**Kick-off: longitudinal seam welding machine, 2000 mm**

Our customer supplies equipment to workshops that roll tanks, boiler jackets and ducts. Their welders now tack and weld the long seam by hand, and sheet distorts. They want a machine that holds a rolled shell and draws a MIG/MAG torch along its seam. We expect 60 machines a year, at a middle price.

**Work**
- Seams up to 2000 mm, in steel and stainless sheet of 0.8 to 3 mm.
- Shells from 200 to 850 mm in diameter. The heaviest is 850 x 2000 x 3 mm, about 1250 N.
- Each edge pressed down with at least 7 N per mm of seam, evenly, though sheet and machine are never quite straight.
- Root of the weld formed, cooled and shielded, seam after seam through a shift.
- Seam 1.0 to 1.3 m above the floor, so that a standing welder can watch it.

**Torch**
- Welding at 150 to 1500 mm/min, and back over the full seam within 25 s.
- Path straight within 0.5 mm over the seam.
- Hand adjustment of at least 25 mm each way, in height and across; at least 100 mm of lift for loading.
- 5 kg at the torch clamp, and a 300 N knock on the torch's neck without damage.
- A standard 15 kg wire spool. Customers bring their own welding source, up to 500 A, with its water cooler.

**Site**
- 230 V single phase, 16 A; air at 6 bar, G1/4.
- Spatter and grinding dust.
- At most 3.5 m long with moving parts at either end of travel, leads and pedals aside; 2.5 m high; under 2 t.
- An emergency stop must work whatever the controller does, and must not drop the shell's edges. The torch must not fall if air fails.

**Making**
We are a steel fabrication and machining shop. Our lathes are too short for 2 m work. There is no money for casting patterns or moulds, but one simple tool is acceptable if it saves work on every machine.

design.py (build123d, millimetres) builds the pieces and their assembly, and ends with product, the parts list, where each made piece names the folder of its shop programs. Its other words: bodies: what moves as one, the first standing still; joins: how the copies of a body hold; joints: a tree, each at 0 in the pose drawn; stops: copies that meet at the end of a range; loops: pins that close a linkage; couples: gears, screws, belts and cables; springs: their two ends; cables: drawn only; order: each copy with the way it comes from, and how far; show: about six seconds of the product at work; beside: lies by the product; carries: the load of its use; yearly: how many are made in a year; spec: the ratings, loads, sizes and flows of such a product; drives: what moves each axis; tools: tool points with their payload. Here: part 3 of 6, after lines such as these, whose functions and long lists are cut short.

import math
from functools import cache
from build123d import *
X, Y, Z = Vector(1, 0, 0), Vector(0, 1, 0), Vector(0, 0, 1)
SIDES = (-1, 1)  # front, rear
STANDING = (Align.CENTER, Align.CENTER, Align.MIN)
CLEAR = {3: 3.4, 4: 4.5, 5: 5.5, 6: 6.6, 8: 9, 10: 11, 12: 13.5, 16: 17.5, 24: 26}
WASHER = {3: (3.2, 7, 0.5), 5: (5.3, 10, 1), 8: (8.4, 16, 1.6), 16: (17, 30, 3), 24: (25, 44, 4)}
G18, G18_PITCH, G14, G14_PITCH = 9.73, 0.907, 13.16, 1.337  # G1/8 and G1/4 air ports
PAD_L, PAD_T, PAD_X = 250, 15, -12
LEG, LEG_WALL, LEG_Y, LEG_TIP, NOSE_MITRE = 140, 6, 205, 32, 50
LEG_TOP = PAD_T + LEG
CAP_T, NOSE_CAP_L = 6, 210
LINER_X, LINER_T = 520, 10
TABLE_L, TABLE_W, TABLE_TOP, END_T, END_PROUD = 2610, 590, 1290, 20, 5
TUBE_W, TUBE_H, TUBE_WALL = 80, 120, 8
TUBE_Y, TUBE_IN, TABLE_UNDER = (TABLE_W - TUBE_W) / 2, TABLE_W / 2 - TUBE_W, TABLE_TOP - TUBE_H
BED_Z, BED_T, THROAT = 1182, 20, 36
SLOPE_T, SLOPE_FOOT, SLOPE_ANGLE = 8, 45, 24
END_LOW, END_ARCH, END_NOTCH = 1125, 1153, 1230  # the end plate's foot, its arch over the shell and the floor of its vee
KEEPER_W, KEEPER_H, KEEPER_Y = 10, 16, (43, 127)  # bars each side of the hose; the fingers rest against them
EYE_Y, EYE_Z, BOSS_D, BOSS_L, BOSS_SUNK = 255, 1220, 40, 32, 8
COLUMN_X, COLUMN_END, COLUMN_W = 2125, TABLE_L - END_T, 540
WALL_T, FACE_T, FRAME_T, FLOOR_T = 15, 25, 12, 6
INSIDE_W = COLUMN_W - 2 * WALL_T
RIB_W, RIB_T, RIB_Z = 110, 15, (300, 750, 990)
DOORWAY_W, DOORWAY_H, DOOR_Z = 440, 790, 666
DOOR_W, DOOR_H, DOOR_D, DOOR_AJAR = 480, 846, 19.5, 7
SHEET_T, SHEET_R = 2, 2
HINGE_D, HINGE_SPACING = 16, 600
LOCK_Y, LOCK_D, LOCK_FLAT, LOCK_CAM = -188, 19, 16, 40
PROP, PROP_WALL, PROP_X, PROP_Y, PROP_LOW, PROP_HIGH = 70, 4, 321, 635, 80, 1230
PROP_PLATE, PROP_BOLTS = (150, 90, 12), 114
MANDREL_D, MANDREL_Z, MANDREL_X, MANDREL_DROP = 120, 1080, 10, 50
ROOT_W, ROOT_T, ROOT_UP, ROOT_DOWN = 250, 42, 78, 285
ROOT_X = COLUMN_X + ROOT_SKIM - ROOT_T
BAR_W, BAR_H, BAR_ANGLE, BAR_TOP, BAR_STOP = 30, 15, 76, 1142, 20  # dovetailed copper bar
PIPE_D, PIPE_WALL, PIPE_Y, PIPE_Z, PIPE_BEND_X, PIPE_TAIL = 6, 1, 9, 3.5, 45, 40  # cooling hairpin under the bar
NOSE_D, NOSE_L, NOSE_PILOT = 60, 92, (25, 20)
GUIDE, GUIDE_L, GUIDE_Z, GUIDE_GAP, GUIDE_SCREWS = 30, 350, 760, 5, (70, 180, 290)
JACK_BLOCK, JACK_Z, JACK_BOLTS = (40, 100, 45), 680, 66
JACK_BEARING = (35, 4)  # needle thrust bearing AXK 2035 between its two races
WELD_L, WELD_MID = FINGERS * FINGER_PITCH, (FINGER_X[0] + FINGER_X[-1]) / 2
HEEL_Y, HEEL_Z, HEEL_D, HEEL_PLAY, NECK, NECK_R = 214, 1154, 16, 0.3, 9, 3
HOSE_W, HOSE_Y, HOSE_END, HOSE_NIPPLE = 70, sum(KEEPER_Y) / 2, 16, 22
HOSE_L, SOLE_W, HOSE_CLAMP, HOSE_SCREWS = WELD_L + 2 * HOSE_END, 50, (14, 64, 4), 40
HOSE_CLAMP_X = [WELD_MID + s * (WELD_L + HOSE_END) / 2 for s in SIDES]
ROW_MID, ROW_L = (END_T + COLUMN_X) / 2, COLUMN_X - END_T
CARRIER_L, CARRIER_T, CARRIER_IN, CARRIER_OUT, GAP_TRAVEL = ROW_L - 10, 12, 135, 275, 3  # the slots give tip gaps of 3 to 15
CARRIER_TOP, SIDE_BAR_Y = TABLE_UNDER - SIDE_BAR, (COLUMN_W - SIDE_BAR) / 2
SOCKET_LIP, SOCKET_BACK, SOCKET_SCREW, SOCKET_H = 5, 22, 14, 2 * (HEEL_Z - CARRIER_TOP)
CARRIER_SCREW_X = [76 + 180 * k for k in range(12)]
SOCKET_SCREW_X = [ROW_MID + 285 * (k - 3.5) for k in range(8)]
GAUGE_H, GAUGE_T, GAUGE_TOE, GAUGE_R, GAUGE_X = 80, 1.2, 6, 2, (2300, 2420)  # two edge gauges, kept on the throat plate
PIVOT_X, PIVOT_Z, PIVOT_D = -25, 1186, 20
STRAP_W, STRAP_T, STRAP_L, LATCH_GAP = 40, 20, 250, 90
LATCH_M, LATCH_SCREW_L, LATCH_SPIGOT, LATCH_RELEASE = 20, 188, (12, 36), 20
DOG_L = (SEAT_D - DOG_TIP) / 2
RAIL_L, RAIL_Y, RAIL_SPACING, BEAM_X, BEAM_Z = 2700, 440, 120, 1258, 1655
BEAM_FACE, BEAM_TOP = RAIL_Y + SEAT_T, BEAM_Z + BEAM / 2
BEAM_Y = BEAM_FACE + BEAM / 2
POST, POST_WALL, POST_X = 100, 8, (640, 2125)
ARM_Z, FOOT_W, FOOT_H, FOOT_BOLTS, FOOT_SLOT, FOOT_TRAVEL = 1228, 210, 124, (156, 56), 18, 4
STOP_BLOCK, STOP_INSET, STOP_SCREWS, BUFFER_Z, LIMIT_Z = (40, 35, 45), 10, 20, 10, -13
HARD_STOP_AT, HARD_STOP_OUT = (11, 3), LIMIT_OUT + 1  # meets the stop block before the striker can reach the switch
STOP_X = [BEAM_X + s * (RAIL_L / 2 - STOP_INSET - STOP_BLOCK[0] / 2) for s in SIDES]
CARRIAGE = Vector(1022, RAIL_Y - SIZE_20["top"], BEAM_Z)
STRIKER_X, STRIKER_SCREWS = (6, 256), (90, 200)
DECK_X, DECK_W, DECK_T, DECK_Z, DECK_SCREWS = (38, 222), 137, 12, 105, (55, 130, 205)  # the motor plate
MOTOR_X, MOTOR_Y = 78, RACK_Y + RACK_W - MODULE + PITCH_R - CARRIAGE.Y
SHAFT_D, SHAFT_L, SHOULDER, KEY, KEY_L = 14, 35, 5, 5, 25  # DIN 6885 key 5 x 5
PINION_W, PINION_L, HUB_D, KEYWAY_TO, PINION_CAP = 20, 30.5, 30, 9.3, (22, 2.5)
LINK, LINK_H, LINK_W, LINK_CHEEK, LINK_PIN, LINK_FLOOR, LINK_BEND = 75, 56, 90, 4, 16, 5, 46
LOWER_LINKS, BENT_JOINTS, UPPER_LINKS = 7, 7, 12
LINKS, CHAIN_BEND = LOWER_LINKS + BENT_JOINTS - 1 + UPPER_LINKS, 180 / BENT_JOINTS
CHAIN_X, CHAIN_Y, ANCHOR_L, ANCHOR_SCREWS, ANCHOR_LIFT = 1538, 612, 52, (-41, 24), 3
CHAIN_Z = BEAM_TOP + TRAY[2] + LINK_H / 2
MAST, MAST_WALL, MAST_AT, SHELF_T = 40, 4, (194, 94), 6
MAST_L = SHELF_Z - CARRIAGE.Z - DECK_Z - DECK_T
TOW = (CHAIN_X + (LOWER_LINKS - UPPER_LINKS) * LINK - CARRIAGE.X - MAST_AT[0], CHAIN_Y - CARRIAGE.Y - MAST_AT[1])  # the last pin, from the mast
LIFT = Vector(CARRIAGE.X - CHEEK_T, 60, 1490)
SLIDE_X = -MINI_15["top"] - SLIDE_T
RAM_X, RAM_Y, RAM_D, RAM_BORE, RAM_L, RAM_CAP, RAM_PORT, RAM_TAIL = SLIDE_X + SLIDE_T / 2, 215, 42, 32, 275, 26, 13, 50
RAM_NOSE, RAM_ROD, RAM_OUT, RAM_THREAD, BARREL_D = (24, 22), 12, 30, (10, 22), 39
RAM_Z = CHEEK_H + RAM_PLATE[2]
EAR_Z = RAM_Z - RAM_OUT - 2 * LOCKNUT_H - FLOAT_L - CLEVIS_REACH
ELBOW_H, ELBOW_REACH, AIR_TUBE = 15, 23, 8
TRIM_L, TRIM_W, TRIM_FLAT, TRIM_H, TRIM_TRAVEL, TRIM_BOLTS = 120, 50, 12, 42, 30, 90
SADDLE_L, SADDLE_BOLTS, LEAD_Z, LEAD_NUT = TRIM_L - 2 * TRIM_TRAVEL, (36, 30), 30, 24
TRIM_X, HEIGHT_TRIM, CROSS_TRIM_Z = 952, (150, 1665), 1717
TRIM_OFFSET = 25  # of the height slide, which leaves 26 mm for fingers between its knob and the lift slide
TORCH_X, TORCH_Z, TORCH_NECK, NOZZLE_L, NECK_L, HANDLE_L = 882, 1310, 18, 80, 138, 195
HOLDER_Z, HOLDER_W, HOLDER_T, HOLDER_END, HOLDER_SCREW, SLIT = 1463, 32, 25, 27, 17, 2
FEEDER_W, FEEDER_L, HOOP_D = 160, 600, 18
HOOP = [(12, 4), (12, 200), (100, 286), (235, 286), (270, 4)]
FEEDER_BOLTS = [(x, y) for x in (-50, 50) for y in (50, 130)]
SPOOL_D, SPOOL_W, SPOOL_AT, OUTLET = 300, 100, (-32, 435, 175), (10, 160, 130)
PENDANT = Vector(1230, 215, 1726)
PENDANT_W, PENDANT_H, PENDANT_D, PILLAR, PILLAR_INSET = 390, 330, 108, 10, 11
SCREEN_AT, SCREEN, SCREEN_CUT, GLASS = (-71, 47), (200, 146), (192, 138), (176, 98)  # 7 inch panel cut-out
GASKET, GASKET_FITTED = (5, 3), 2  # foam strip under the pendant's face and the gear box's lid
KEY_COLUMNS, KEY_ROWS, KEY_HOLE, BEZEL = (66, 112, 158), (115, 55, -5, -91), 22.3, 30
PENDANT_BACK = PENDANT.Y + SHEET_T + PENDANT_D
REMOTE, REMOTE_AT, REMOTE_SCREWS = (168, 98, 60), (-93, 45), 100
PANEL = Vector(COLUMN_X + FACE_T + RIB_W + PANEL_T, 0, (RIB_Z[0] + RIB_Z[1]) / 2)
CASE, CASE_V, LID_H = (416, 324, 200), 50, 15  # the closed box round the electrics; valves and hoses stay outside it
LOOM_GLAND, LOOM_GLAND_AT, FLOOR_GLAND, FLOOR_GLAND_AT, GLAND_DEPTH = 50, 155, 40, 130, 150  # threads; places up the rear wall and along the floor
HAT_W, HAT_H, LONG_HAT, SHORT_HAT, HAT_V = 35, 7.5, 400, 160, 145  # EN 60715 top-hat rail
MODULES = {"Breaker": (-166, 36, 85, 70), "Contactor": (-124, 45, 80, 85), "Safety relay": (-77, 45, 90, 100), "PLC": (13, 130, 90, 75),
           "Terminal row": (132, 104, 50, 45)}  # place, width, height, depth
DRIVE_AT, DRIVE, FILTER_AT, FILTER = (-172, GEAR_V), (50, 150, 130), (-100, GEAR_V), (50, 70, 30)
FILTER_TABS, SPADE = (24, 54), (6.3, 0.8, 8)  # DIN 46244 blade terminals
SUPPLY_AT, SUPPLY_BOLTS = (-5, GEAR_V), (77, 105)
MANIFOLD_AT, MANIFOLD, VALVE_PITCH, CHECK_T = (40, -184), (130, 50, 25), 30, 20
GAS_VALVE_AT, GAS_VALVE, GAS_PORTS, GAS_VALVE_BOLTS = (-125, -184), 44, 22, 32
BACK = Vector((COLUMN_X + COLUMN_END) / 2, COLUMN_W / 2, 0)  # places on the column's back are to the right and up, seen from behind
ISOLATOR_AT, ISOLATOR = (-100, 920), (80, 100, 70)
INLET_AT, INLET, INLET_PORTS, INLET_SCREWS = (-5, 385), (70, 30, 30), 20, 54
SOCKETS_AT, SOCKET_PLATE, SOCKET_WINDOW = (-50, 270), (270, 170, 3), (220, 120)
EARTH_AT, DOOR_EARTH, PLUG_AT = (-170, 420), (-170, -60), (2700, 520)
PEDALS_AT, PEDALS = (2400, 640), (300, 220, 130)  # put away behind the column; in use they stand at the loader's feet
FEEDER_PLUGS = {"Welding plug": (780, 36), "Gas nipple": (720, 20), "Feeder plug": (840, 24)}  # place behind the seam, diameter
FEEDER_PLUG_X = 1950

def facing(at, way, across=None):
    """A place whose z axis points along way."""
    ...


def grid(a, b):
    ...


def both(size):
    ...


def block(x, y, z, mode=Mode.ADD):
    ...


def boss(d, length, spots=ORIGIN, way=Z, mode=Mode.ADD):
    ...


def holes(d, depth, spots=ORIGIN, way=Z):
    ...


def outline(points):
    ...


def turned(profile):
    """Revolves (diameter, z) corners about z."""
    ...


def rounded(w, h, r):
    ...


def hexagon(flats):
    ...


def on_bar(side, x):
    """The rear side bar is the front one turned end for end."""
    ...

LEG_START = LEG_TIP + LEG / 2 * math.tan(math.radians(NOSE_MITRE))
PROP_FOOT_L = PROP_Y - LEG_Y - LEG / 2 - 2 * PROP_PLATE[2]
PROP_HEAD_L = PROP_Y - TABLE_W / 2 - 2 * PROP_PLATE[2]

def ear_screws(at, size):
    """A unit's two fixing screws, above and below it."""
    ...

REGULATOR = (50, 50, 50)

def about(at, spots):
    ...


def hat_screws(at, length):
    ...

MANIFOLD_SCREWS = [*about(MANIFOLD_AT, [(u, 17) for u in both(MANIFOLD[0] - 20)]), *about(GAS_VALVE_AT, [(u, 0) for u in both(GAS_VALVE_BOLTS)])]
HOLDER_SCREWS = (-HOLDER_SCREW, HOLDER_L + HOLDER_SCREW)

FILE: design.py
@cache
def make_throttle_elbow():
    """The tube goes in from +x."""
    with BuildPart() as elbow:
        boss(G18, 6, way=-Z)
        extrude(hexagon(13), 5)
        boss(12, ELBOW_H + 12)
        boss(16, 18, [(0, 0, ELBOW_H - 9)])
        boss(14, ELBOW_REACH, [(0, 0, ELBOW_H)], X)
        holes(5, ELBOW_H + 9, [(0, 0, -6)])
        holes(AIR_TUBE + 0.2, ELBOW_REACH, [(0, 0, ELBOW_H)], X)
    return elbow.part


FITTING_L = 20


@cache
def make_air_fitting(thread_d=G18):
    with BuildPart() as fitting:
        boss(thread_d, 6, way=-Z)
        extrude(hexagon(14), FITTING_L - 5)
        boss(12, FITTING_L)
        holes(5, FITTING_L, [(0, 0, -6)])
        holes(AIR_TUBE + 0.2, FITTING_L, [(0, 0, 2)])
    return fitting.part


COUPLING_L = 32


@cache
def make_pipe_coupling():
    """The pipe goes in to z = 0, from below; the hose comes from above."""
    with BuildPart() as coupling:
        extrude(hexagon(12), COUPLING_L / 2 - 4, both=True)
        boss(12, COUPLING_L / 2)
        holes(PIPE_D, COUPLING_L, way=-Z)
        holes(PIPE_D - 2 * PIPE_WALL, COUPLING_L)
        holes(AIR_TUBE + 0.2, COUPLING_L, [(0, 0, 2)])
    return coupling.part


@cache
def make_reed_switch():
    with BuildPart() as switch:
        boss(BARREL_D + 1.2, 8, [(0, 0, -4)])  # band
        block((0, BARREL_D / 2 + 9), both(8), both(28))
        holes(BARREL_D, 28, [(0, 0, -14)])
    return switch.part


@cache
def make_hose_sole():
    """The wear ply under the hose, which goes down with the fingers as the hose swells."""
    with BuildPart() as sole:
        block(both(WELD_L), both(SOLE_W), (-KEEPER_H / 2, 1 - KEEPER_H / 2))
    return sole.part


@cache
def make_clamp_hose():
    wall = 3
    with BuildPart() as hose:
        with BuildSketch(Plane.YZ):
            SlotOverall(HOSE_W, KEEPER_H)
        extrude(amount=HOSE_L / 2, both=True)
        with BuildSketch(Plane.YZ):
            SlotOverall(HOSE_W - 2 * wall, KEEPER_H - 2 * wall)
        extrude(amount=WELD_L / 2, both=True, mode=Mode.SUBTRACT)
        add(make_hose_sole(), mode=Mode.SUBTRACT)
        holes(AIR_TUBE, HOSE_NIPPLE, [(HOSE_L / 2, 0, 0)], -X)
        holes(CLEAR[5], KEEPER_H, [(x - WELD_MID, y, -KEEPER_H / 2) for x in HOSE_CLAMP_X for y in both(HOSE_SCREWS)])
    return hose.part


@cache
def make_hose_nipple():
    with BuildPart() as nipple:
        boss(AIR_TUBE, 14, way=-Z)
        boss(13, HOSE_NIPPLE)
        holes(5, HOSE_NIPPLE, [(0, 0, -14)])
        holes(AIR_TUBE + 0.2, HOSE_NIPPLE, [(0, 0, 4)])
    return nipple.part


VALVE, VALVE_PORTS, VALVE_SCREWS = (22, 56, 35), both(30), [(u, 0) for u in both(15)]
STATION_AT = [(k * VALVE_PITCH, 0) for k in (-1, 0, 1)]  # front clamp, rear clamp, lift
STATION_SCREWS = [spot for at in STATION_AT for spot in about(at, VALVE_SCREWS)]


@cache
def make_valve_manifold():
    """Its gallery is split: one end feeds the two clamp valves, the other the lift valve."""
    long, wide, high = MANIFOLD
    with BuildPart() as manifold:
        Box(long, wide, high, align=STANDING)
        holes(CLEAR[4], high, about([-at for at in MANIFOLD_AT], MANIFOLD_SCREWS[:2]))
        holes(3, 8, [(u, v, high) for u, v in STATION_SCREWS], -Z)
        for s in SIDES:
            holes(G18, 10, [(s * long / 2, 0, high / 2)], X * -s)
    return manifold.part


def valve(coils):
    wide, long, high = VALVE
    with BuildPart() as body:
        Box(wide, long, high, align=STANDING)
        for s in coils:
            block(both(wide - 1), (s * long / 2, s * (long / 2 + 40)), (4, high - 2))  # coil
            block(both(wide - 3), (s * (long / 2 + 14), s * (long / 2 + 38)), (4, high + 22))  # its plug
        holes(G18, 10, [(0, y, high) for y in VALVE_PORTS], -Z)
        holes(CLEAR[3], high, VALVE_SCREWS)
    return body.part


@cache
def make_solenoid_valve():
    """One coil lowers the torch; a spring raises it."""
    return valve([1])


@cache
def make_clamp_valve():
    """A coil for each way."""
    return valve(SIDES)


@cache
def make_lift_check():
    """A pilot-operated check valve under the lift valve: it shuts the air in under the piston when the supply fails."""
    with BuildPart() as plate:
        Box(*VALVE[:2], CHECK_T, align=STANDING)
        holes(CLEAR[3], CHECK_T, VALVE_SCREWS)
    return plate.part


@cache
def make_gas_valve():
    high = MANIFOLD[2]
    with BuildPart() as body:
        Box(GAS_VALVE, GAS_VALVE, high, align=STANDING)
        block((-GAS_VALVE / 2 - 40, -GAS_VALVE / 2), both(22), (2, high))  # coil
        block((-GAS_VALVE / 2 - 38, -GAS_VALVE / 2 - 14), both(19), (2, high + 22))  # its plug
        holes(G18, 10, [(0, v, high) for v in both(GAS_PORTS)], -Z)
        holes(CLEAR[4], high, [(u, 0) for u in both(GAS_VALVE_BOLTS)])
    return body.part


@cache
def make_regulator():
    """On its wall bracket: knob up, bowl down, gauge in front, ports left and right."""
    wide, high, deep = REGULATOR
    middle = (0, 0, deep / 2)
    with BuildPart() as unit:
        Box(wide, high, deep, align=STANDING)
        block(both(70), (0, 42), (0, 3))
        boss(34, 80, [middle], Y)
        boss(40, 110, [middle], -Y)
        boss(42, deep + 22)
        holes(38, 2, [(0, 0, deep + 20)])
        holes(CLEAR[5], 3, [(u, 34) for u in both(56)])
        for s in SIDES:
            holes(G18, 10, [(s * wide / 2, 0, deep / 2)], X * -s)
    return unit.part


@cache
def make_air_inlet():
    """Shop air comes in at the front and leaves by two ports on top."""
    wide, high, deep = INLET
    with BuildPart() as inlet:
        Box(wide, high, deep, align=STANDING)
        holes(CLEAR[5], deep, [(u, 0) for u in both(INLET_SCREWS)])
        holes(G14, 20, [(0, 0, deep)], -Z)
        holes(6, INLET_PORTS, [(-INLET_PORTS / 2, 0, deep / 2)], X)
        for u in both(INLET_PORTS):
            holes(G18, 8, [(u, high / 2, deep / 2)], -Y)
            holes(5, high / 2, [(u, high / 2, deep / 2)], -Y)
    return inlet.part


# ---------------------------------------------------------------- bought: torch and wire feeder


@cache
def make_torch_nozzle():
    with BuildPart() as nozzle:
        turned([(13, 0), (15, 0), (TORCH_NECK, 18), (TORCH_NECK, NOZZLE_L), (0, NOZZLE_L), (0, 2), (4, 2), (7, 10), (7, 45), (13, 45)])
    return nozzle.part


@cache
def make_torch_neck():
    with BuildPart() as neck:
        turned([(0, 0), (TORCH_NECK - 3, 0), (TORCH_NECK - 3, 4), (TORCH_NECK, 6), (TORCH_NECK, NECK_L), (0, NECK_L)])
    return neck.part


@cache
def make_torch_handle():
    with BuildPart() as handle:
        turned([(0, 0), (27, 0), (31, 4), (33, 120), (40, 145), (40, 165), (32, HANDLE_L), (0, HANDLE_L)])
    return handle.part


FEEDER_FLOOR, FEEDER_FOOT, SPOOL_NUT = 4, 6.5, 12
FEEDER_FOOT_SCREWS = [(OUTLET[0] - 5 + x, OUTLET[1] + 68) for x in both(56)]


@cache
def make_feeder_frame():
    with BuildPart() as frame:
        block(both(FEEDER_W + HOOP_D + 4), (0, FEEDER_L), (0, FEEDER_FLOOR))
        for x in both(FEEDER_W):
            with BuildLine() as path:
                FilletPolyline(*[(x, y, z) for y, z in [*HOOP[:-1], (HOOP[-1][0], HOOP[1][1]), HOOP[-1]]], radius=35)
            with BuildSketch(Plane((x, *HOOP[0]))):
                Circle(HOOP_D / 2)
            sweep(path=path.line)
        (y0, z0), (y1, z1), (y2, _) = HOOP[1:4]
        brow = ((y0 + y1) / 2, (z0 + z1) / 2)
        hood = [brow, (y1, z1), (y2 - 20, z1), (y2 - 20, z1 - 2), (y1 + 1, z1 - 2), (brow[0] + 3, brow[1])]
        extrude(Plane.YZ * outline(hood), FEEDER_W / 2, both=True)
        x, y, z = SPOOL_AT
        block((x - 22, x - 2), (y - 25, y + 25), (0, z + 30))  # spool stand and hub
        boss(50, SPOOL_W + 4 + SPOOL_NUT, [(x - 4, y, z)], X)
        block(both(120), (FEEDER_L - 40, FEEDER_L), (0, 45))  # terminals for current, gas and control
        holes(CLEAR[6], FEEDER_FLOOR, FEEDER_BOLTS)
        holes(6, FEEDER_FLOOR, FEEDER_FOOT_SCREWS)
    return frame.part


@cache
def make_feeder_drive():
    x, y, z = OUTLET
    with BuildPart() as drive:
        block((x - 43, x + 33), (y + 35, y + 100), (FEEDER_FLOOR, FEEDER_FLOOR + FEEDER_FOOT))
        holes(CLEAR[6], FEEDER_FLOOR + FEEDER_FOOT, FEEDER_FOOT_SCREWS)
        block((x - 20, x + 10), (y + 35, y + 100), (FEEDER_FLOOR, z))
        block((x - 25, x + 22), (y + 25, y + 115), (z - 45, z + 50))
        boss(42, 25, [OUTLET], Y)  # torch socket
        boss(84, 50, [(x - 25, y + 68, z - 15)], -X)  # feed motor
        boss(36, 14, [(x + 22, y + 70 + u, z + v) for u, v in grid(44, 38)], X)  # four feed rolls
        boss(24, 55, [(x, y + 50, z + 50)])  # their pressure knob
    return drive.part


@cache
def make_wire_spool():
    with BuildPart() as spool:
        turned([(50.2, 0), (SPOOL_D, 0), (SPOOL_D, 5), (SPOOL_D - 30, 5), (SPOOL_D - 30, SPOOL_W - 5), (SPOOL_D, SPOOL_W - 5), (SPOOL_D, SPOOL_W), (50.2, SPOOL_W)])
    return spool.part


REMOTE_DIALS = both(60)


@cache
def make_remote_case():
    """z = 0 is its face."""
    wide, high, deep = REMOTE
    with BuildPart() as case:
        extrude(rounded(wide, high, 4), -deep)
        extrude(rounded(wide - 36, high - 12, 3), -1, mode=Mode.SUBTRACT)
        boss(6, 1.5, grid(wide - 18, high - 22))
        boss(5, 3, [(22 - wide / 2, 22, -1)])  # pilot lamp
        holes(4, 8, [(x, -high / 2, -deep / 2) for x in both(REMOTE_SCREWS)], Y)
    return case.part


@cache
def make_remote_display():
    with BuildPart() as display:
        extrude(rounded(45, 22, 1.5), 2)
    return display.part


@cache
def make_remote_knob():
    with BuildPart() as knob:
        turned([(0, 0), (32, 0), (32, 4), (25, 6), (22, 19), (0, 19)])
    return knob.part


# ---------------------------------------------------------------- bought: pendant


SCREEN_BODY = [size - 0.4 for size in SCREEN_CUT]
PANEL_CLIPS = [Pos(u, v) * Rot(0, 0, 180 * (v < 0)) for u, v in grid(120, SCREEN_BODY[1])]


@cache
def make_touch_panel():
    with BuildPart() as panel:
        extrude(rounded(*SCREEN, 4), 6)
        chamfer(panel.edges().group_by(Axis.Z)[-1], 1.5)
        extrude(rounded(*SCREEN_BODY, 2), -30)
        block(both(GLASS[0]), both(GLASS[1]), (4, 6), Mode.SUBTRACT)
        add([at * make_panel_clip() for at in PANEL_CLIPS], mode=Mode.SUBTRACT)
    return panel.part


@cache
def make_touch_glass():
    with BuildPart() as glass:
        block(both(GLASS[0]), both(GLASS[1]), (4, 5))
    return glass.part


@cache
def make_panel_clip():
    with BuildPart() as clip:
        block(both(20), (0, 8), (-18, -SHEET_T))
        for s in SIDES:
            block((s * 4, s * 5), (-8, 0), (-16, -12))
            block((s * 4, s * 5.5), (-8, -6), (-16, -12))
    return clip.part


@cache
def make_contact_block():
    """With the ring nut that holds the head in the panel."""
    with BuildPart() as contacts:
        boss(28, 16, [(0, 0, -SHEET_T)], -Z)
        block(both(30), both(40), (-24, -16))
        block(both(20), both(38), (-50, -24))
        holes(22, 19, way=-Z)
    return contacts.part


@cache
def make_stop_head():
    with BuildPart() as head:
        turned([(0, -18), (22, -18), (22, 0), (BEZEL, 0), (BEZEL, 11), (18, 11), (18, 18), (42, 18), (42, 34), (0, 34)])
        fillet(head.edges().group_by(Axis.Z)[-1], 9)
    return head.part


@cache
def make_signal_lamp():
    with BuildPart() as lamp:
        turned([(0, -48), (20, -48), (20, -18), (22, -18), (22, 0), (BEZEL, 0), (BEZEL, 14), (0, 14)])
        fillet(lamp.edges().group_by(Axis.Z)[-1], 5)
    return lamp.part


@cache
def make_cable_gland():
    with BuildPart() as gland:
        extrude(hexagon(24), 18)
        turned([(0, -10), (20, -10), (20, 18), (23, 18), (18, 26), (0, 26)])
        holes(12.5, 36, [(0, 0, -10)])
    return gland.part


# ---------------------------------------------------------------- bought: cabinet


@cache
def make_hat_rail(length):
    half = [(13.5, 0), (13.5, HAT_H - 1), (HAT_W / 2, HAT_H - 1), (HAT_W / 2, HAT_H), (12.5, HAT_H), (12.5, 1)]
    with BuildPart() as rail:
        extrude(Plane.YZ * outline([(s * y, z) for s in (1, -1) for y, z in half[::s]]), length / 2, both=True)
        holes(CLEAR[4], 1, hat_screws((0, 0), length))
    return rail.part


@cache
def make_rail_module(name):
    """A unit that snaps on the top-hat rail, with a row of terminals on each shoulder."""
    _, wide, high, deep = MODULES[name]
    count = int(wide // 12)
    with BuildPart() as unit:
        block(both(wide), both(high), (4, deep - 15))
        block(both(wide), both(high / 2), (HAT_H, deep))
        block(both(wide), both(HAT_W + 0.1), (HAT_H - 1.05, HAT_H), Mode.SUBTRACT)
        block(both(wide), both(HAT_W - 1.2), (4, HAT_H), Mode.SUBTRACT)
        holes(5, 3, [(12 * (k - (count - 1) / 2), v, deep - 15) for k in range(count) for v in both(0.75 * high)], -Z)
    return unit.part


def eared_case(size, m):
    wide, high, deep = size
    Box(wide, high, deep, align=STANDING)
    block(both(wide / 2), both(high + 28), (0, 3))
    holes(CLEAR[m], 3, ear_screws((0, 0), size))


@cache
def make_servo_drive():
    wide, high, deep = DRIVE
    with BuildPart() as drive:
        eared_case(DRIVE, 4)
        for z in range(15, deep - 30, 12):  # heat sink
            block((-wide / 2, 10 - wide / 2), both(high), (z, z + 7), Mode.SUBTRACT)
        for u, v in grid(24, 80):  # plugs: mains, control, motor, encoder
            block((u - 7, u + 7), (v - 20, v + 20), (deep, deep + 12))
    return drive.part


@cache
def make_filter_pole():
    wide, t, high = SPADE
    with BuildPart() as pole:
        block(both(wide), both(FILTER_TABS[1] + t), (FILTER[2] / 2, FILTER[2] + high))
        block(both(wide), both(FILTER_TABS[1] - t), (FILTER[2] / 2 + t, FILTER[2] + high), Mode.SUBTRACT)
    return pole.part


@cache
def make_mains_filter():
    pole = make_filter_pole()
    with BuildPart() as unit:
        eared_case(FILTER, 4)
        with BuildSketch(Plane.XY.offset(FILTER[2])):  # shrouds keep a finger off the blades
            with Locations(*grid(*FILTER_TABS)):
                Rectangle(12, 8)
                Rectangle(9, 5, mode=Mode.SUBTRACT)
        extrude(amount=SPADE[2] + 4)
        with Locations(*[(u, 0) for u in both(FILTER_TABS[0])]):
            add(pole, mode=Mode.SUBTRACT)
    return unit.part


@cache
def make_isolator():
    deep = ISOLATOR[2]
    with BuildPart() as switch:
        eared_case(ISOLATOR, 5)
        boss(56, deep + 10)
        block(both(12), both(54), (deep, deep + 30))
        boss(22, 18, [(u, -ISOLATOR[1] / 2, 40) for u in both(44)], -Y)  # glands, in and out
    return switch.part


@cache
def make_grommet(hole, wall):
    with BuildPart() as grommet:
        turned([(hole - 8, -wall - 3), (hole + 10, -wall - 3), (hole + 10, -wall), (hole, -wall), (hole, 0), (hole + 10, 0), (hole + 10, 3), (hole - 8, 3)])
    return grommet.part


PLUG_D, PLUG_L = 54, 125


@cache
def make_mains_plug():
    with BuildPart() as plug:
        turned([(0, 0), (43.5, 0), (43.5, 37), (PLUG_D, 37), (PLUG_D, 85), (34, 105), (30, PLUG_L), (0, PLUG_L)])
        holes(38, 36)
        with PolarLocations(8.8, 3):
            Cylinder(2.5, 36, align=STANDING)
    return plug.part


LEAD_PLUG_L = 90


@cache
def make_lead_plug(d):
    """The lead enters at z = 0."""
    with BuildPart() as plug:
        turned([(0, 0), (0.7 * d, 0), (d, 20), (d, LEAD_PLUG_L - 20), (d / 2, LEAD_PLUG_L - 20), (d / 2, LEAD_PLUG_L), (0, LEAD_PLUG_L)])
    return plug.part


@cache
def make_foot_switch():
    """Two pedals, one for each clamp row, under a hood that carries a stop button."""
    wide, deep, high = PEDALS
    with BuildPart() as hood:
        Box(wide, deep, high, align=STANDING)
        fillet(hood.edges().filter_by(Axis.Y).group_by(Axis.Z)[-1], 15)
        for s in SIDES:
            block((s * 3, s * (wide / 2 - 6)), (40 - deep / 2, deep / 2), (6, high - 12), Mode.SUBTRACT)
            pedal = outline([(40 - deep / 2, 6), (deep / 2 - 40, 6), (deep / 2 - 40, 28), (40 - deep / 2, 45)])
            extrude(Plane.YZ.offset(s * wide / 4) * pedal, 35, both=True)
        holes(22, 18, [(0, 20 - deep / 2, high)], -Z)
    return hood.part


MULTI_IN, MULTI_OUT = 12, 24


def gland_cores(m, leads):
    """The first lead lies in the middle, and the others round it."""
    first, *others = leads
    turn = 2 * math.pi / len(others)
    return {first: (0, 0), **{name: (0.3 * m * math.cos(k * turn), 0.3 * m * math.sin(k * turn)) for k, name in enumerate(others)}}


def make_multiple_gland(m, leads):
    """Its rubber insert seals and grips each lead."""
    with BuildPart() as gland:
        turned([(0, -MULTI_IN), (m, -MULTI_IN), (m, 0), (m + 6, 0), (m + 6, MULTI_OUT - 4), (m - 2, MULTI_OUT), (0, MULTI_OUT)])
        extrude(hexagon(m + 10), 8)
        for name, (u, v) in gland_cores(m, leads).items():
            holes(leads[name], MULTI_IN + MULTI_OUT, [(u, v, -MULTI_IN)])
    return gland.part


SOCKET_OUT, SOCKET_IN = 14, 28


@cache
def make_panel_socket(d):
    with BuildPart() as socket:
        turned([(0, -SOCKET_IN), (d / 2, -SOCKET_IN), (d / 2, -16), (d, -16), (d, 0), (d + 10, 0), (d + 10, 4), (d + 4, SOCKET_OUT), (0, SOCKET_OUT)])
    return socket.part


LOCK_GRIP = DOOR_D + FRAME_T + 0.7


@cache
def make_lock_barrel():
    with BuildPart() as barrel:
        boss(LOCK_D, LOCK_GRIP - 0.2, way=-Z)
        block(both(LOCK_D), both(LOCK_FLAT), (-LOCK_GRIP, 0), Mode.INTERSECT)
        boss(23, 2.5)
        holes(13.1, LOCK_GRIP + 3, [(0, 0, 3)], -Z)
    return barrel.part


@cache
def make_lock_plug():
    with BuildPart() as plug:
        boss(13, LOCK_GRIP + 2.5, [(0, 0, -LOCK_GRIP)])
        block(both(8), both(8), (-LOCK_GRIP - 1.8, -LOCK_GRIP))
        holes(4, 10, [(0, 0, -LOCK_GRIP - 2)])
        block(both(2), both(7.5), (-13, 3), Mode.SUBTRACT)
    return plug.part


@cache
def make_lock_cam():
    with BuildPart() as cam:
        with BuildSketch(Plane.XY.offset(-LOCK_GRIP)):
            with Locations((0, 4 - LOCK_CAM / 2)):
                SlotOverall(LOCK_CAM + 8, 16, rotation=90)
            Rectangle(8.1, 8.1, mode=Mode.SUBTRACT)
        extrude(amount=-2)
    return cam.part


# ---------------------------------------------------------------- bought: catalogue units

WELD_ON_HINGE_L = 80  # length
WELD_ON_HINGE_D = 16  # barrel diameter
WELD_ON_HINGE_PIN = 9  # pin diameter
WELD_ON_HINGE_LIFT = 29  # height that the door lifts to come off
WELD_ON_HINGE_RING = 1.5  # thickness of the brass ring between the halves
WELD_ON_HINGE_NIPPLE = 0  # 1 if the upper half has a grease nipple M6, else 0


def weld_on_hinge_helper(side):
    """Half a barrel with its rounded end; side -1 is the lower half."""
    long = (WELD_ON_HINGE_L - WELD_ON_HINGE_RING) / 2
    with BuildPart() as half:
        with Locations(Location((0, side * (WELD_ON_HINGE_L - long) / 2, WELD_ON_HINGE_D / 2), (90, 0, 0))):
            Cylinder(WELD_ON_HINGE_D / 2, long)
        fillet(half.edges().filter_by(GeomType.CIRCLE).sort_by(lambda e: side * e.center().Y)[-1], WELD_ON_HINGE_D * 0.36)
    return half.part


def make_weld_on_hinge_lower_half():
    with BuildPart() as half:
        add(weld_on_hinge_helper(-1))
        with Locations(Location((0, (WELD_ON_HINGE_LIFT - WELD_ON_HINGE_RING) / 2, WELD_ON_HINGE_D / 2), (90, 0, 0))):
            Cylinder(WELD_ON_HINGE_PIN / 2, WELD_ON_HINGE_LIFT + WELD_ON_HINGE_RING)
        chamfer(half.edges().filter_by(GeomType.CIRCLE).sort_by(Axis.Y)[-1], WELD_ON_HINGE_PIN * 0.15)
    return half.part


def make_weld_on_hinge_upper_half():
    with BuildPart() as half:
        add(weld_on_hinge_helper(1))
        with Locations(Location((0, WELD_ON_HINGE_LIFT / 2, WELD_ON_HINGE_D / 2), (90, 0, 0))):
            Cylinder(WELD_ON_HINGE_PIN / 2 + 0.1, WELD_ON_HINGE_LIFT + 2, mode=Mode.SUBTRACT)
        if WELD_ON_HINGE_NIPPLE:
            with Locations((0, WELD_ON_HINGE_L / 4, WELD_ON_HINGE_D - 0.5)):
                Cylinder(3.8, 3.5, align=(Align.CENTER, Align.CENTER, Align.MIN))
                Cylinder(2.2, 8, align=(Align.CENTER, Align.CENTER, Align.MIN))
                with Locations((0, 0, 7)):
                    Cylinder(3.2, 2.5, align=(Align.CENTER, Align.CENTER, Align.MIN))
                Cylinder(1, 20, mode=Mode.SUBTRACT)  # the grease's way to the pin
    return half.part


def make_weld_on_hinge_ring():
    with BuildPart() as ring:
        with Locations(Location((0, 0, WELD_ON_HINGE_D / 2), (90, 0, 0))):
            Cylinder(WELD_ON_HINGE_D / 2, WELD_ON_HINGE_RING - 0.04)
            Cylinder(WELD_ON_HINGE_PIN / 2 + 0.1, WELD_ON_HINGE_RING, mode=Mode.SUBTRACT)
    return ring.part


RUBBER_FOOT_STUD_D = 25  # diameter at the product

RUBBER_FOOT_STUD_D2 = 21.0  # diameter at the floor
RUBBER_FOOT_STUD_H = 20  # height of the foot, without the stud
RUBBER_FOOT_STUD_STUD = 6  # stud thread: M
RUBBER_FOOT_STUD_L = 18  # stud length
RUBBER_FOOT_STUD_PLATE = 2  # plate thickness


def make_rubber_foot_stud_stud():
    with BuildPart() as stud:
        with Locations((0, 0, RUBBER_FOOT_STUD_L / 2)):
            Cylinder(RUBBER_FOOT_STUD_STUD / 2, RUBBER_FOOT_STUD_L)
        chamfer(stud.edges().group_by(Axis.Z)[-1], RUBBER_FOOT_STUD_STUD * 0.1)
        with Locations((0, 0, -RUBBER_FOOT_STUD_PLATE / 2)):
            Cylinder(RUBBER_FOOT_STUD_D / 2 - 1, RUBBER_FOOT_STUD_PLATE)
    return stud.part


def make_rubber_foot_stud_foot():
    with BuildPart() as foot:
        with Locations((0, 0, -RUBBER_FOOT_STUD_H / 2)):
            Cone(RUBBER_FOOT_STUD_D2 / 2, RUBBER_FOOT_STUD_D / 2, RUBBER_FOOT_STUD_H)
        fillet(foot.edges().group_by(Axis.Z)[0], 0.06 * RUBBER_FOOT_STUD_D)
        with Locations((0, 0, -RUBBER_FOOT_STUD_PLATE / 2)):
            Cylinder(RUBBER_FOOT_STUD_D / 2 - 1, RUBBER_FOOT_STUD_PLATE, mode=Mode.SUBTRACT)  # rubber reaches round the plate's edge
    return foot.part


INDUSTRIAL_PUSH_BUTTON_BEZEL = 29.5  # bezel diameter
INDUSTRIAL_PUSH_BUTTON_BEZEL_H = 11  # bezel height
INDUSTRIAL_PUSH_BUTTON_THREAD = 22  # barrel thread, major diameter
INDUSTRIAL_PUSH_BUTTON_BUTTON = 22.5  # button diameter
INDUSTRIAL_PUSH_BUTTON_RAISE = 0  # button's top above the bezel
INDUSTRIAL_PUSH_BUTTON_TRAVEL = 4  # button travel
INDUSTRIAL_PUSH_BUTTON_PANEL = 2  # panel thickness for which the nut is drawn
INDUSTRIAL_PUSH_BUTTON_BLOCKS = [-10]  # x of each contact block's middle
INDUSTRIAL_PUSH_BUTTON_BLOCK_L = 40  # contact block length, along y
INDUSTRIAL_PUSH_BUTTON_DEPTH = 52  # depth behind the panel's front


def make_industrial_push_button_barrel():
    with BuildPart() as barrel:
        with Locations((0, 0, INDUSTRIAL_PUSH_BUTTON_BEZEL_H / 2)):
            Cylinder(INDUSTRIAL_PUSH_BUTTON_BEZEL / 2, INDUSTRIAL_PUSH_BUTTON_BEZEL_H)
        chamfer(barrel.edges().sort_by(Axis.Z)[-1], 2.2)
        with Locations((0, 0, -9)):
            Cylinder(INDUSTRIAL_PUSH_BUTTON_THREAD / 2, 18)
        with Locations((0, 0, 1)):
            Cylinder(INDUSTRIAL_PUSH_BUTTON_BUTTON / 2 + 0.15, 20, align=(Align.CENTER, Align.CENTER, Align.MIN), mode=Mode.SUBTRACT)
        with Locations((0, INDUSTRIAL_PUSH_BUTTON_THREAD / 2, -0.8)):
            Box(3, 2.4, 1.6)  # key for the notch in the panel
    return barrel.part


def make_industrial_push_button_button():
    with BuildPart() as button:
        with Locations((0, 0, 1.2 + INDUSTRIAL_PUSH_BUTTON_TRAVEL)):
            Cylinder(INDUSTRIAL_PUSH_BUTTON_BUTTON / 2, INDUSTRIAL_PUSH_BUTTON_BEZEL_H + INDUSTRIAL_PUSH_BUTTON_RAISE - 1.2 - INDUSTRIAL_PUSH_BUTTON_TRAVEL, align=(Align.CENTER, Align.CENTER, Align.MIN))
        fillet(button.edges().sort_by(Axis.Z)[-1], 0.8)
    return button.part


def make_industrial_push_button_nut():
    with BuildPart() as nut:
        with BuildSketch(Plane.XY.offset(-INDUSTRIAL_PUSH_BUTTON_PANEL)):
            Circle(14)
            with PolarLocations(14, 12):
                Circle(1, mode=Mode.SUBTRACT)  # grips for the ring spanner
            Circle(INDUSTRIAL_PUSH_BUTTON_THREAD / 2 + 0.05, mode=Mode.SUBTRACT)
        extrude(amount=-5)
    return nut.part


def make_industrial_push_button_blocks():
    with BuildPart() as blocks:
        with BuildSketch(Plane.XY.offset(-14)):
            RectangleRounded(30, INDUSTRIAL_PUSH_BUTTON_BLOCK_L, 2)  # collar that clips on the barrel
        extrude(amount=-10)
        with Locations((0, 0, -14)):
            Cylinder(INDUSTRIAL_PUSH_BUTTON_THREAD / 2 + 0.05, 8, mode=Mode.SUBTRACT)
        with Locations(*[(x, 0, -12 - INDUSTRIAL_PUSH_BUTTON_DEPTH / 2) for x in INDUSTRIAL_PUSH_BUTTON_BLOCKS]):
            Box(9.6, INDUSTRIAL_PUSH_BUTTON_BLOCK_L - 2, INDUSTRIAL_PUSH_BUTTON_DEPTH - 24)
        with Locations(*[(x, s * (INDUSTRIAL_PUSH_BUTTON_BLOCK_L / 2 - 6), -INDUSTRIAL_PUSH_BUTTON_DEPTH) for x in INDUSTRIAL_PUSH_BUTTON_BLOCKS for s in (-1, 1)]):
            Cylinder(3.3, 8, mode=Mode.SUBTRACT)  # terminal screws
        with Locations(*[(x, s * (INDUSTRIAL_PUSH_BUTTON_BLOCK_L / 2 - 6), -INDUSTRIAL_PUSH_BUTTON_DEPTH + 3) for x in INDUSTRIAL_PUSH_BUTTON_BLOCKS for s in (-1, 1)]):
            Cylinder(2.8, 2.4)
            Box(6, 0.8, 1.2, align=(Align.CENTER, Align.CENTER, Align.MAX), mode=Mode.SUBTRACT)
    return blocks.part


POWER_SUPPLY_ENCLOSED_L = 129  # length
POWER_SUPPLY_ENCLOSED_W = 97  # width
POWER_SUPPLY_ENCLOSED_H = 30  # height
POWER_SUPPLY_ENCLOSED_HOLES = [[-52.5, -38.5], [-52.5, 38.5], [52.5, -38.5], [52.5, 38.5]]  # threaded holes in the base, x and y
POWER_SUPPLY_ENCLOSED_THREAD = 3  # their thread
POWER_SUPPLY_ENCLOSED_SCREW_IN = 2  # how deep a screw may enter the base
POWER_SUPPLY_ENCLOSED_ENDS = 7  # screw terminals
POWER_SUPPLY_ENCLOSED_PITCH = 9.5  # terminals, centre to centre
POWER_SUPPLY_ENCLOSED_STEP = 17  # length of the terminals' end
POWER_SUPPLY_ENCLOSED_VENTS = [12, 10]  # ventilation holes along and across
POWER_SUPPLY_ENCLOSED_VENT_X = -8.5  # middle of the ventilation holes
POWER_SUPPLY_ENCLOSED_FAN = []  # fan diameter; none if it cools by itself


def make_power_supply_enclosed_supply():
    edge = POWER_SUPPLY_ENCLOSED_L / 2 - POWER_SUPPLY_ENCLOSED_STEP  # the cover ends here, the terminals begin
    side = -POWER_SUPPLY_ENCLOSED_W / 2 + 3 + POWER_SUPPLY_ENCLOSED_ENDS * POWER_SUPPLY_ENCLOSED_PITCH / 2  # middle of the terminals
    low = Align.CENTER, Align.CENTER, Align.MIN
    with BuildPart() as supply:
        with Locations((-POWER_SUPPLY_ENCLOSED_STEP / 2, 0, 0)):
            Box(POWER_SUPPLY_ENCLOSED_L - POWER_SUPPLY_ENCLOSED_STEP, POWER_SUPPLY_ENCLOSED_W, POWER_SUPPLY_ENCLOSED_H, align=low)
        Box(POWER_SUPPLY_ENCLOSED_L, POWER_SUPPLY_ENCLOSED_W, 1.5, align=low)
        with Locations((edge + POWER_SUPPLY_ENCLOSED_STEP / 2 - 1, side, 0)):
            Box(POWER_SUPPLY_ENCLOSED_STEP - 2, POWER_SUPPLY_ENCLOSED_ENDS * POWER_SUPPLY_ENCLOSED_PITCH + 1.5, POWER_SUPPLY_ENCLOSED_H - 13, align=low)
        with Locations(*[(edge + POWER_SUPPLY_ENCLOSED_STEP / 2 - 1, side + (k - POWER_SUPPLY_ENCLOSED_ENDS / 2) * POWER_SUPPLY_ENCLOSED_PITCH, 0) for k in range(POWER_SUPPLY_ENCLOSED_ENDS + 1)]):
            Box(POWER_SUPPLY_ENCLOSED_STEP - 2, 1.5, POWER_SUPPLY_ENCLOSED_H - 5, align=low)
        with Locations(*[(edge + POWER_SUPPLY_ENCLOSED_STEP / 2, side + (k + 0.5 - POWER_SUPPLY_ENCLOSED_ENDS / 2) * POWER_SUPPLY_ENCLOSED_PITCH, POWER_SUPPLY_ENCLOSED_H - 13) for k in range(POWER_SUPPLY_ENCLOSED_ENDS)]):
            Cylinder(POWER_SUPPLY_ENCLOSED_PITCH * 0.35, 2.5, align=low)  # terminal screws
        with Locations(*[(edge + POWER_SUPPLY_ENCLOSED_STEP / 2, side + (k + 0.5 - POWER_SUPPLY_ENCLOSED_ENDS / 2) * POWER_SUPPLY_ENCLOSED_PITCH, POWER_SUPPLY_ENCLOSED_H - 10.5) for k in range(POWER_SUPPLY_ENCLOSED_ENDS)]):
            Box(POWER_SUPPLY_ENCLOSED_PITCH * 0.6, 1, 1.6, mode=Mode.SUBTRACT)
        with Locations(Location((edge, POWER_SUPPLY_ENCLOSED_W / 2 - 5, POWER_SUPPLY_ENCLOSED_H / 2), (0, 90, 0))):
            Cylinder(2.5, 4, align=low)  # trims the output voltage
        with Locations((POWER_SUPPLY_ENCLOSED_VENT_X, 0, POWER_SUPPLY_ENCLOSED_H)):
            with GridLocations(8, 8, *POWER_SUPPLY_ENCLOSED_VENTS):
                Cylinder(2.5, 2, mode=Mode.SUBTRACT)
        for fan in POWER_SUPPLY_ENCLOSED_FAN:
            with BuildSketch(Plane.XY.offset(POWER_SUPPLY_ENCLOSED_H)):
                with Locations((-POWER_SUPPLY_ENCLOSED_L / 2 + fan / 2 + 8, 0)):
                    for r in (1, 0.78, 0.56):
                        Circle(r * fan / 2)
                        Circle(r * fan / 2 - 4, mode=Mode.SUBTRACT)
                    Rectangle(fan, 3, mode=Mode.SUBTRACT)
                    Rectangle(3, fan, mode=Mode.SUBTRACT)
            extrude(amount=-1, mode=Mode.SUBTRACT)
        with Locations(*[(x, y, 0) for x, y in POWER_SUPPLY_ENCLOSED_HOLES]):
            Cylinder(POWER_SUPPLY_ENCLOSED_THREAD / 2, POWER_SUPPLY_ENCLOSED_SCREW_IN, align=low, mode=Mode.SUBTRACT)
    return supply.part


def make_power_supply_enclosed_terminal_cover():
    edge = POWER_SUPPLY_ENCLOSED_L / 2 - POWER_SUPPLY_ENCLOSED_STEP
    with BuildPart() as cover:
        with Locations((edge + 0.3, -POWER_SUPPLY_ENCLOSED_W / 2 + 3 + POWER_SUPPLY_ENCLOSED_ENDS * POWER_SUPPLY_ENCLOSED_PITCH / 2, POWER_SUPPLY_ENCLOSED_H - 0.5)):
            Box(POWER_SUPPLY_ENCLOSED_STEP - 0.3, POWER_SUPPLY_ENCLOSED_ENDS * POWER_SUPPLY_ENCLOSED_PITCH + 1.5, 1.2, align=(Align.MIN, Align.CENTER, Align.MAX))
        with Locations((POWER_SUPPLY_ENCLOSED_L / 2, -POWER_SUPPLY_ENCLOSED_W / 2 + 3 + POWER_SUPPLY_ENCLOSED_ENDS * POWER_SUPPLY_ENCLOSED_PITCH / 2, POWER_SUPPLY_ENCLOSED_H - 0.5)):
            Box(1.2, POWER_SUPPLY_ENCLOSED_ENDS * POWER_SUPPLY_ENCLOSED_PITCH + 1.5, 7, align=(Align.MAX, Align.CENTER, Align.MAX))
    return cover.part


# ---------------------------------------------------------------- where each copy stands


def front(x, y, z):
    return facing((x, y, z), -Y, X)


def rear(x, y, z):
    return facing((x, y, z), Y, -X)


def endwise(x, y, z):
    return facing((x, y, z), X, Y)


def on(place, spots, height=0, flip=False):
    """Places on a piece's face; flip points them out of its underside."""
    return [place * Pos(u, v, height) * Rot(180 * flip, 0, 0) for u, v in spots]


def on_washers(seats, m):
    return [seat * Pos(0, 0, WASHER[m][2]) for seat in seats]


def row(side, x, y, z):
    """A place in the front or rear finger row."""
    return Pos(x, side * y, z) * Rot(0, 0, 90 - 90 * side)


def feeder_plug(name):
    y, d = FEEDER_PLUGS[name]
    return endwise(FEEDER_PLUG_X, y, d / 2)


def chain_bend(joint, rolled=0):
    """The angle at a pin of the chain, once the loop has rolled on by so many links."""
    return CHAIN_BEND * (0 <= joint - LOWER_LINKS - rolled < BENT_JOINTS)


def chain_places():
    places, place = [], Pos(CHAIN_X, CHAIN_Y, CHAIN_Z)
    for joint in range(LINKS):
        places.append(place * Rot(0, -chain_bend(joint), 0))
        place = places[-1] * Pos(LINK, 0, 0)
    return places


NOSE_SLOPE = Rot(0, NOSE_MITRE - 90, 0)
PROP_PADS = [rear(PROP_X, LEG_Y + LEG / 2, PROP_LOW), rear(PROP_X, TABLE_W / 2, PROP_HIGH)]
POST_PADS = [rear(x, TABLE_W / 2, ARM_Z) for x in POST_X]
EYE_BOSSES = [facing((x, s * EYE_Y, EYE_Z), way, Z) for x, way in ((END_T + BOSS_SUNK, -X), (COLUMN_END - BOSS_SUNK, X)) for s in SIDES]
ROOT = endwise(ROOT_X, 0, MANDREL_Z)
JACK = Pos(COLUMN_X - JACK_BLOCK[0] / 2, 0, JACK_Z + JACK_BLOCK[2])
JACK_SCREW = JACK * Pos(0, 0, JACK_BEARING[1])
BAR = Pos(MANDREL_X, 0, BAR_TOP - BAR_H)
STRAPS = [facing((PIVOT_X, s * LATCH_GAP / 2, PIVOT_Z), Y * s, -Z) for s in SIDES]
GRIP = Pos(PIVOT_X, 0, MANDREL_Z - NOSE_D / 2 + DOG_L - LATCH_SCREW_L)
PIVOT = facing((PIVOT_X, 0, PIVOT_Z), Y)
DISCS_Y = LATCH_GAP / 2 + STRAP_T
RAILS = [facing((BEAM_X, RAIL_Y, BEAM_Z + s * RAIL_SPACING / 2), -Y, X * s) for s in SIDES]
STOPS = [Pos(x, BEAM_FACE - STOP_BLOCK[1] / 2, BEAM_Z) * Rot(0, 180 * k, 0) for k, x in enumerate(STOP_X)]
BUFFERS = [stop * facing((STOP_BLOCK[0] / 2, 0, BUFFER_Z), -X) for stop in STOPS]
PLATE = front(*CARRIAGE)
HARD_STOPS = [facing(CARRIAGE + (x + s * HARD_STOP_OUT, HARD_STOP_AT[0], s * HARD_STOP_AT[1]), X * s, Y - Z * s) for x, s in zip(STRIKER_X, SIDES)]
DECK = Pos(CARRIAGE + Z * DECK_Z)
REDUCER = DECK * Pos(MOTOR_X, MOTOR_Y, DECK_T)
PINION = REDUCER * Pos(0, 0, -SHOULDER - PINION_L)
SHELF = DECK * Pos(*MAST_AT, DECK_T + MAST_L)
ANCHORS = [Pos(CHAIN_X, CHAIN_Y, CHAIN_Z), SHELF * Pos(*TOW, SHELF_T + ANCHOR_LIFT + LINK_H / 2)]
CHEEK = endwise(*LIFT)
SLIDE = CHEEK * Pos(0, 0, SLIDE_X)
RAM = facing(LIFT + (RAM_X, RAM_Y, RAM_Z), -Z, -Y)
FORK = Pos(LIFT + (RAM_X, RAM_Y, EAR_Z))
TRIMS = [facing((TRIM_X - TRIM_OFFSET, *HEIGHT_TRIM), -Y, Z), facing((TRIM_X, 0, CROSS_TRIM_Z), -Z, -Y)]  # height, cross
TRIM_ENDS = [trim * facing((s * TRIM_L / 2, 0, 0), X * s, Y * s) for trim in TRIMS for s in SIDES]
LEADS = [trim * facing((TRIM_L / 2, 0, LEAD_Z), X, Z) for trim in TRIMS]
HOLDER = Pos(TORCH_X, 0, HOLDER_Z)
FACE = front(*PENDANT)
BOX = front(PENDANT.X, PENDANT_BACK, PENDANT.Z)
REMOTE_FACE = FACE * Pos(REMOTE_AT[0], (PENDANT_H + REMOTE[1]) / 2, REMOTE[2] / 2 - REMOTE_AT[1])
GEAR = endwise(*PANEL)
SUPPLY = GEAR * Pos(*SUPPLY_AT) * Rot(0, 0, 90)
STATIONS = on(GEAR, about(MANIFOLD_AT, STATION_AT), MANIFOLD[2])
VALVES = [*STATIONS[:2], STATIONS[2] * Pos(0, 0, CHECK_T)]
CASE_FLOOR, CASE_HOOD = (GEAR * facing((s * CASE[0] / 2, CASE_V - s * CASE[1] / 2, 0), Y * s, X * -s) for s in (1, -1))
LID = GEAR * facing((0, CASE_V, CASE[2] + GASKET_FITTED + SHEET_T), -Z, -X)
GLANDS = [GEAR * facing((CASE[0] / 2, LOOM_GLAND_AT, GLAND_DEPTH), X, Z), GEAR * facing((FLOOR_GLAND_AT, CASE_V - CASE[1] / 2, GLAND_DEPTH), -Y, Z)]
WALL = rear(*BACK)
AIR_INLET = WALL * Pos(*INLET_AT)
SOCKETS = WALL * Pos(*SOCKETS_AT)
HINGE_AT = Vector(COLUMN_END + HINGE_D / 2, (DOOR_W + HINGE_D) / 2, DOOR_Z)
HINGES = [endwise(COLUMN_END, HINGE_AT.Y, DOOR_Z + z) for z in both(HINGE_SPACING)]
AJAR = Pos(HINGE_AT) * Rot(0, 0, DOOR_AJAR) * Pos(-HINGE_AT)
DOOR = AJAR * facing((COLUMN_END + DOOR_D, 0, DOOR_Z), -X, -Y)
HOLDER_NUTS = [HOLDER * facing((x, HOLDER_W / 2, HOLDER_T / 2), Y) for x in HOLDER_SCREWS]
HOLDER_HEADS = [HOLDER * facing((x, -HOLDER_W / 2, HOLDER_T / 2), -Y) for x in HOLDER_SCREWS]
CARRIER_SEATS = [facing((on_bar(s, x), s * SIDE_BAR_Y, CARRIER_TOP - CARRIER_T), -Z) for s in SIDES for x in CARRIER_SCREW_X]
LOCK = AJAR * endwise(COLUMN_END + DOOR_D, LOCK_Y, DOOR_Z)

AT = {
    # Base and prop
    "Floor pad": [Pos(x, s * LEG_Y, 0) for s in SIDES for x in (PAD_X, COLUMN_END - PAD_L)],
    "Leg": [facing((LEG_START, s * LEG_Y, PAD_T + LEG / 2), X, Z) for s in SIDES],
    "Nose cap": [Pos(LEG_TIP, s * LEG_Y, PAD_T) * NOSE_SLOPE for s in SIDES],
    "Tube cap": [*[endwise(COLUMN_END - CAP_T, s * LEG_Y, PAD_T + LEG / 2) for s in SIDES], *[facing((BEAM_X + s * (RAIL_L / 2 - CAP_T), BEAM_Y, BEAM_Z), X * s, Y) for s in SIDES]],
    "Leg liner": [front(LINER_X, s * (LEG_Y - (LEG + LINER_T) / 2) + LINER_T / 2, PAD_T) for s in SIDES],
    "Cross tube": [front(x, 0, PAD_T + LEG / 2) for x in (COLUMN_X + LEG / 2, COLUMN_END - CAP_T - LEG / 2)],
    "Prop pad": PROP_PADS,
    "Prop flange": [pad * Pos(0, 0, PROP_PLATE[2]) for pad in PROP_PADS],
    "Prop foot": [facing((PROP_X, PROP_Y - PROP_FOOT_L, PROP_LOW), Y, -Z)],
    "Prop head": [facing((PROP_X, PROP_Y - PROP_HEAD_L, PROP_HIGH), Y, Z)],
    "Prop upright": [facing((PROP_X, PROP_Y, PROP_LOW), Z, Y)],
    "Prop screw": [at for pad in PROP_PADS for at in on(pad, [(u, 0) for u in both(PROP_BOLTS)], 2 * PROP_PLATE[2])],
    # Column
    "Column floor": [Pos(COLUMN_X + FACE_T, 0, LEG_TOP)],
    "Column face": [endwise(COLUMN_X, 0, LEG_TOP)],
    "Column front": [front(COLUMN_X, -INSIDE_W / 2, LEG_TOP)],
    "Column back": [rear(BACK.X, INSIDE_W / 2, LEG_TOP)],
    "Column rib": [Pos(COLUMN_X + FACE_T, 0, z - RIB_T / 2) for z in RIB_Z],
    "Door frame": [endwise(COLUMN_END - FRAME_T, 0, LEG_TOP)],
    "Root guide": [Pos(COLUMN_X - GUIDE / 2, s * (ROOT_W / 2 + GUIDE_GAP + GUIDE / 2), GUIDE_Z) for s in SIDES],
    "Door": [DOOR],
    "Door earth stud": on(DOOR, [DOOR_EARTH]),
    "Door earth lug": [DOOR * Pos(*DOOR_EARTH, SHEET_T) * Rot(0, 0, -90)],
    "Door earth nut": on(DOOR, [DOOR_EARTH], SHEET_T + 1.25),
    "Hinge pin half": HINGES,
    "Hinge ring": HINGES,
    "Hinge socket half": HINGES,
    "Lock barrel": [LOCK],
    "Lock plug": [LOCK],
    "Lock cam": [LOCK],
    "Cam screw": on(LOCK, [(0, 0)], -LOCK_GRIP - 2, flip=True),
    "Lock nut": on(LOCK, [(0, 0)], -SHEET_T, flip=True),
    # Table
    "Table tube": [endwise(END_T, s * TUBE_Y, TABLE_TOP - TUBE_H / 2) for s in SIDES],
    "Table bed": [facing((END_T, s * (TUBE_IN + THROAT) / 2, BED_Z + BED_T * (s < 0)), Z * s, X) for s in SIDES],
    "Table slope": [row(s, TABLE_L / 2, SLOPE_FOOT, BED_Z + BED_T) * Rot(SLOPE_ANGLE, 0, 0) for s in SIDES],
    "Throat plate": [Pos(COLUMN_X, 0, BED_Z)],
    "Side bar": [row(s, ROW_MID, SIDE_BAR_Y, CARRIER_TOP) * Rot(0, 0, 180) for s in SIDES],
    "Hose keeper": [Pos(ROW_MID, s * y, BED_Z - KEEPER_H) for s in SIDES for y in KEEPER_Y],
    "Seam gauge": [Pos(x, -THROAT / 2, BED_Z + SLOPE_T) for x in GAUGE_X],
    "Latch end plate": [endwise(0, 0, END_LOW)],
    "Column end plate": [endwise(COLUMN_END, 0, END_LOW)],
    "Eye boss": EYE_BOSSES,
    "Lifting eye": [seat * Pos(0, 0, BOSS_L) for seat in EYE_BOSSES],
    # Finger rows: the front row's copies come first
    "Front carrier": [Pos(ROW_MID, -HEEL_Y, CARRIER_TOP - CARRIER_T)],
    "Rear carrier": [Pos(ROW_MID, HEEL_Y, CARRIER_TOP - CARRIER_T)],
    "Heel rail": [Pos(ROW_MID, s * HEEL_Y, HEEL_Z) * Rot(90 - 90 * s, 0, 0) for s in SIDES],
    "Heel rail screw": [facing((x, s * (HEEL_Y + SOCKET_SCREW), CARRIER_TOP - CARRIER_T + 6.5), -Z) for s in SIDES for x in SOCKET_SCREW_X],
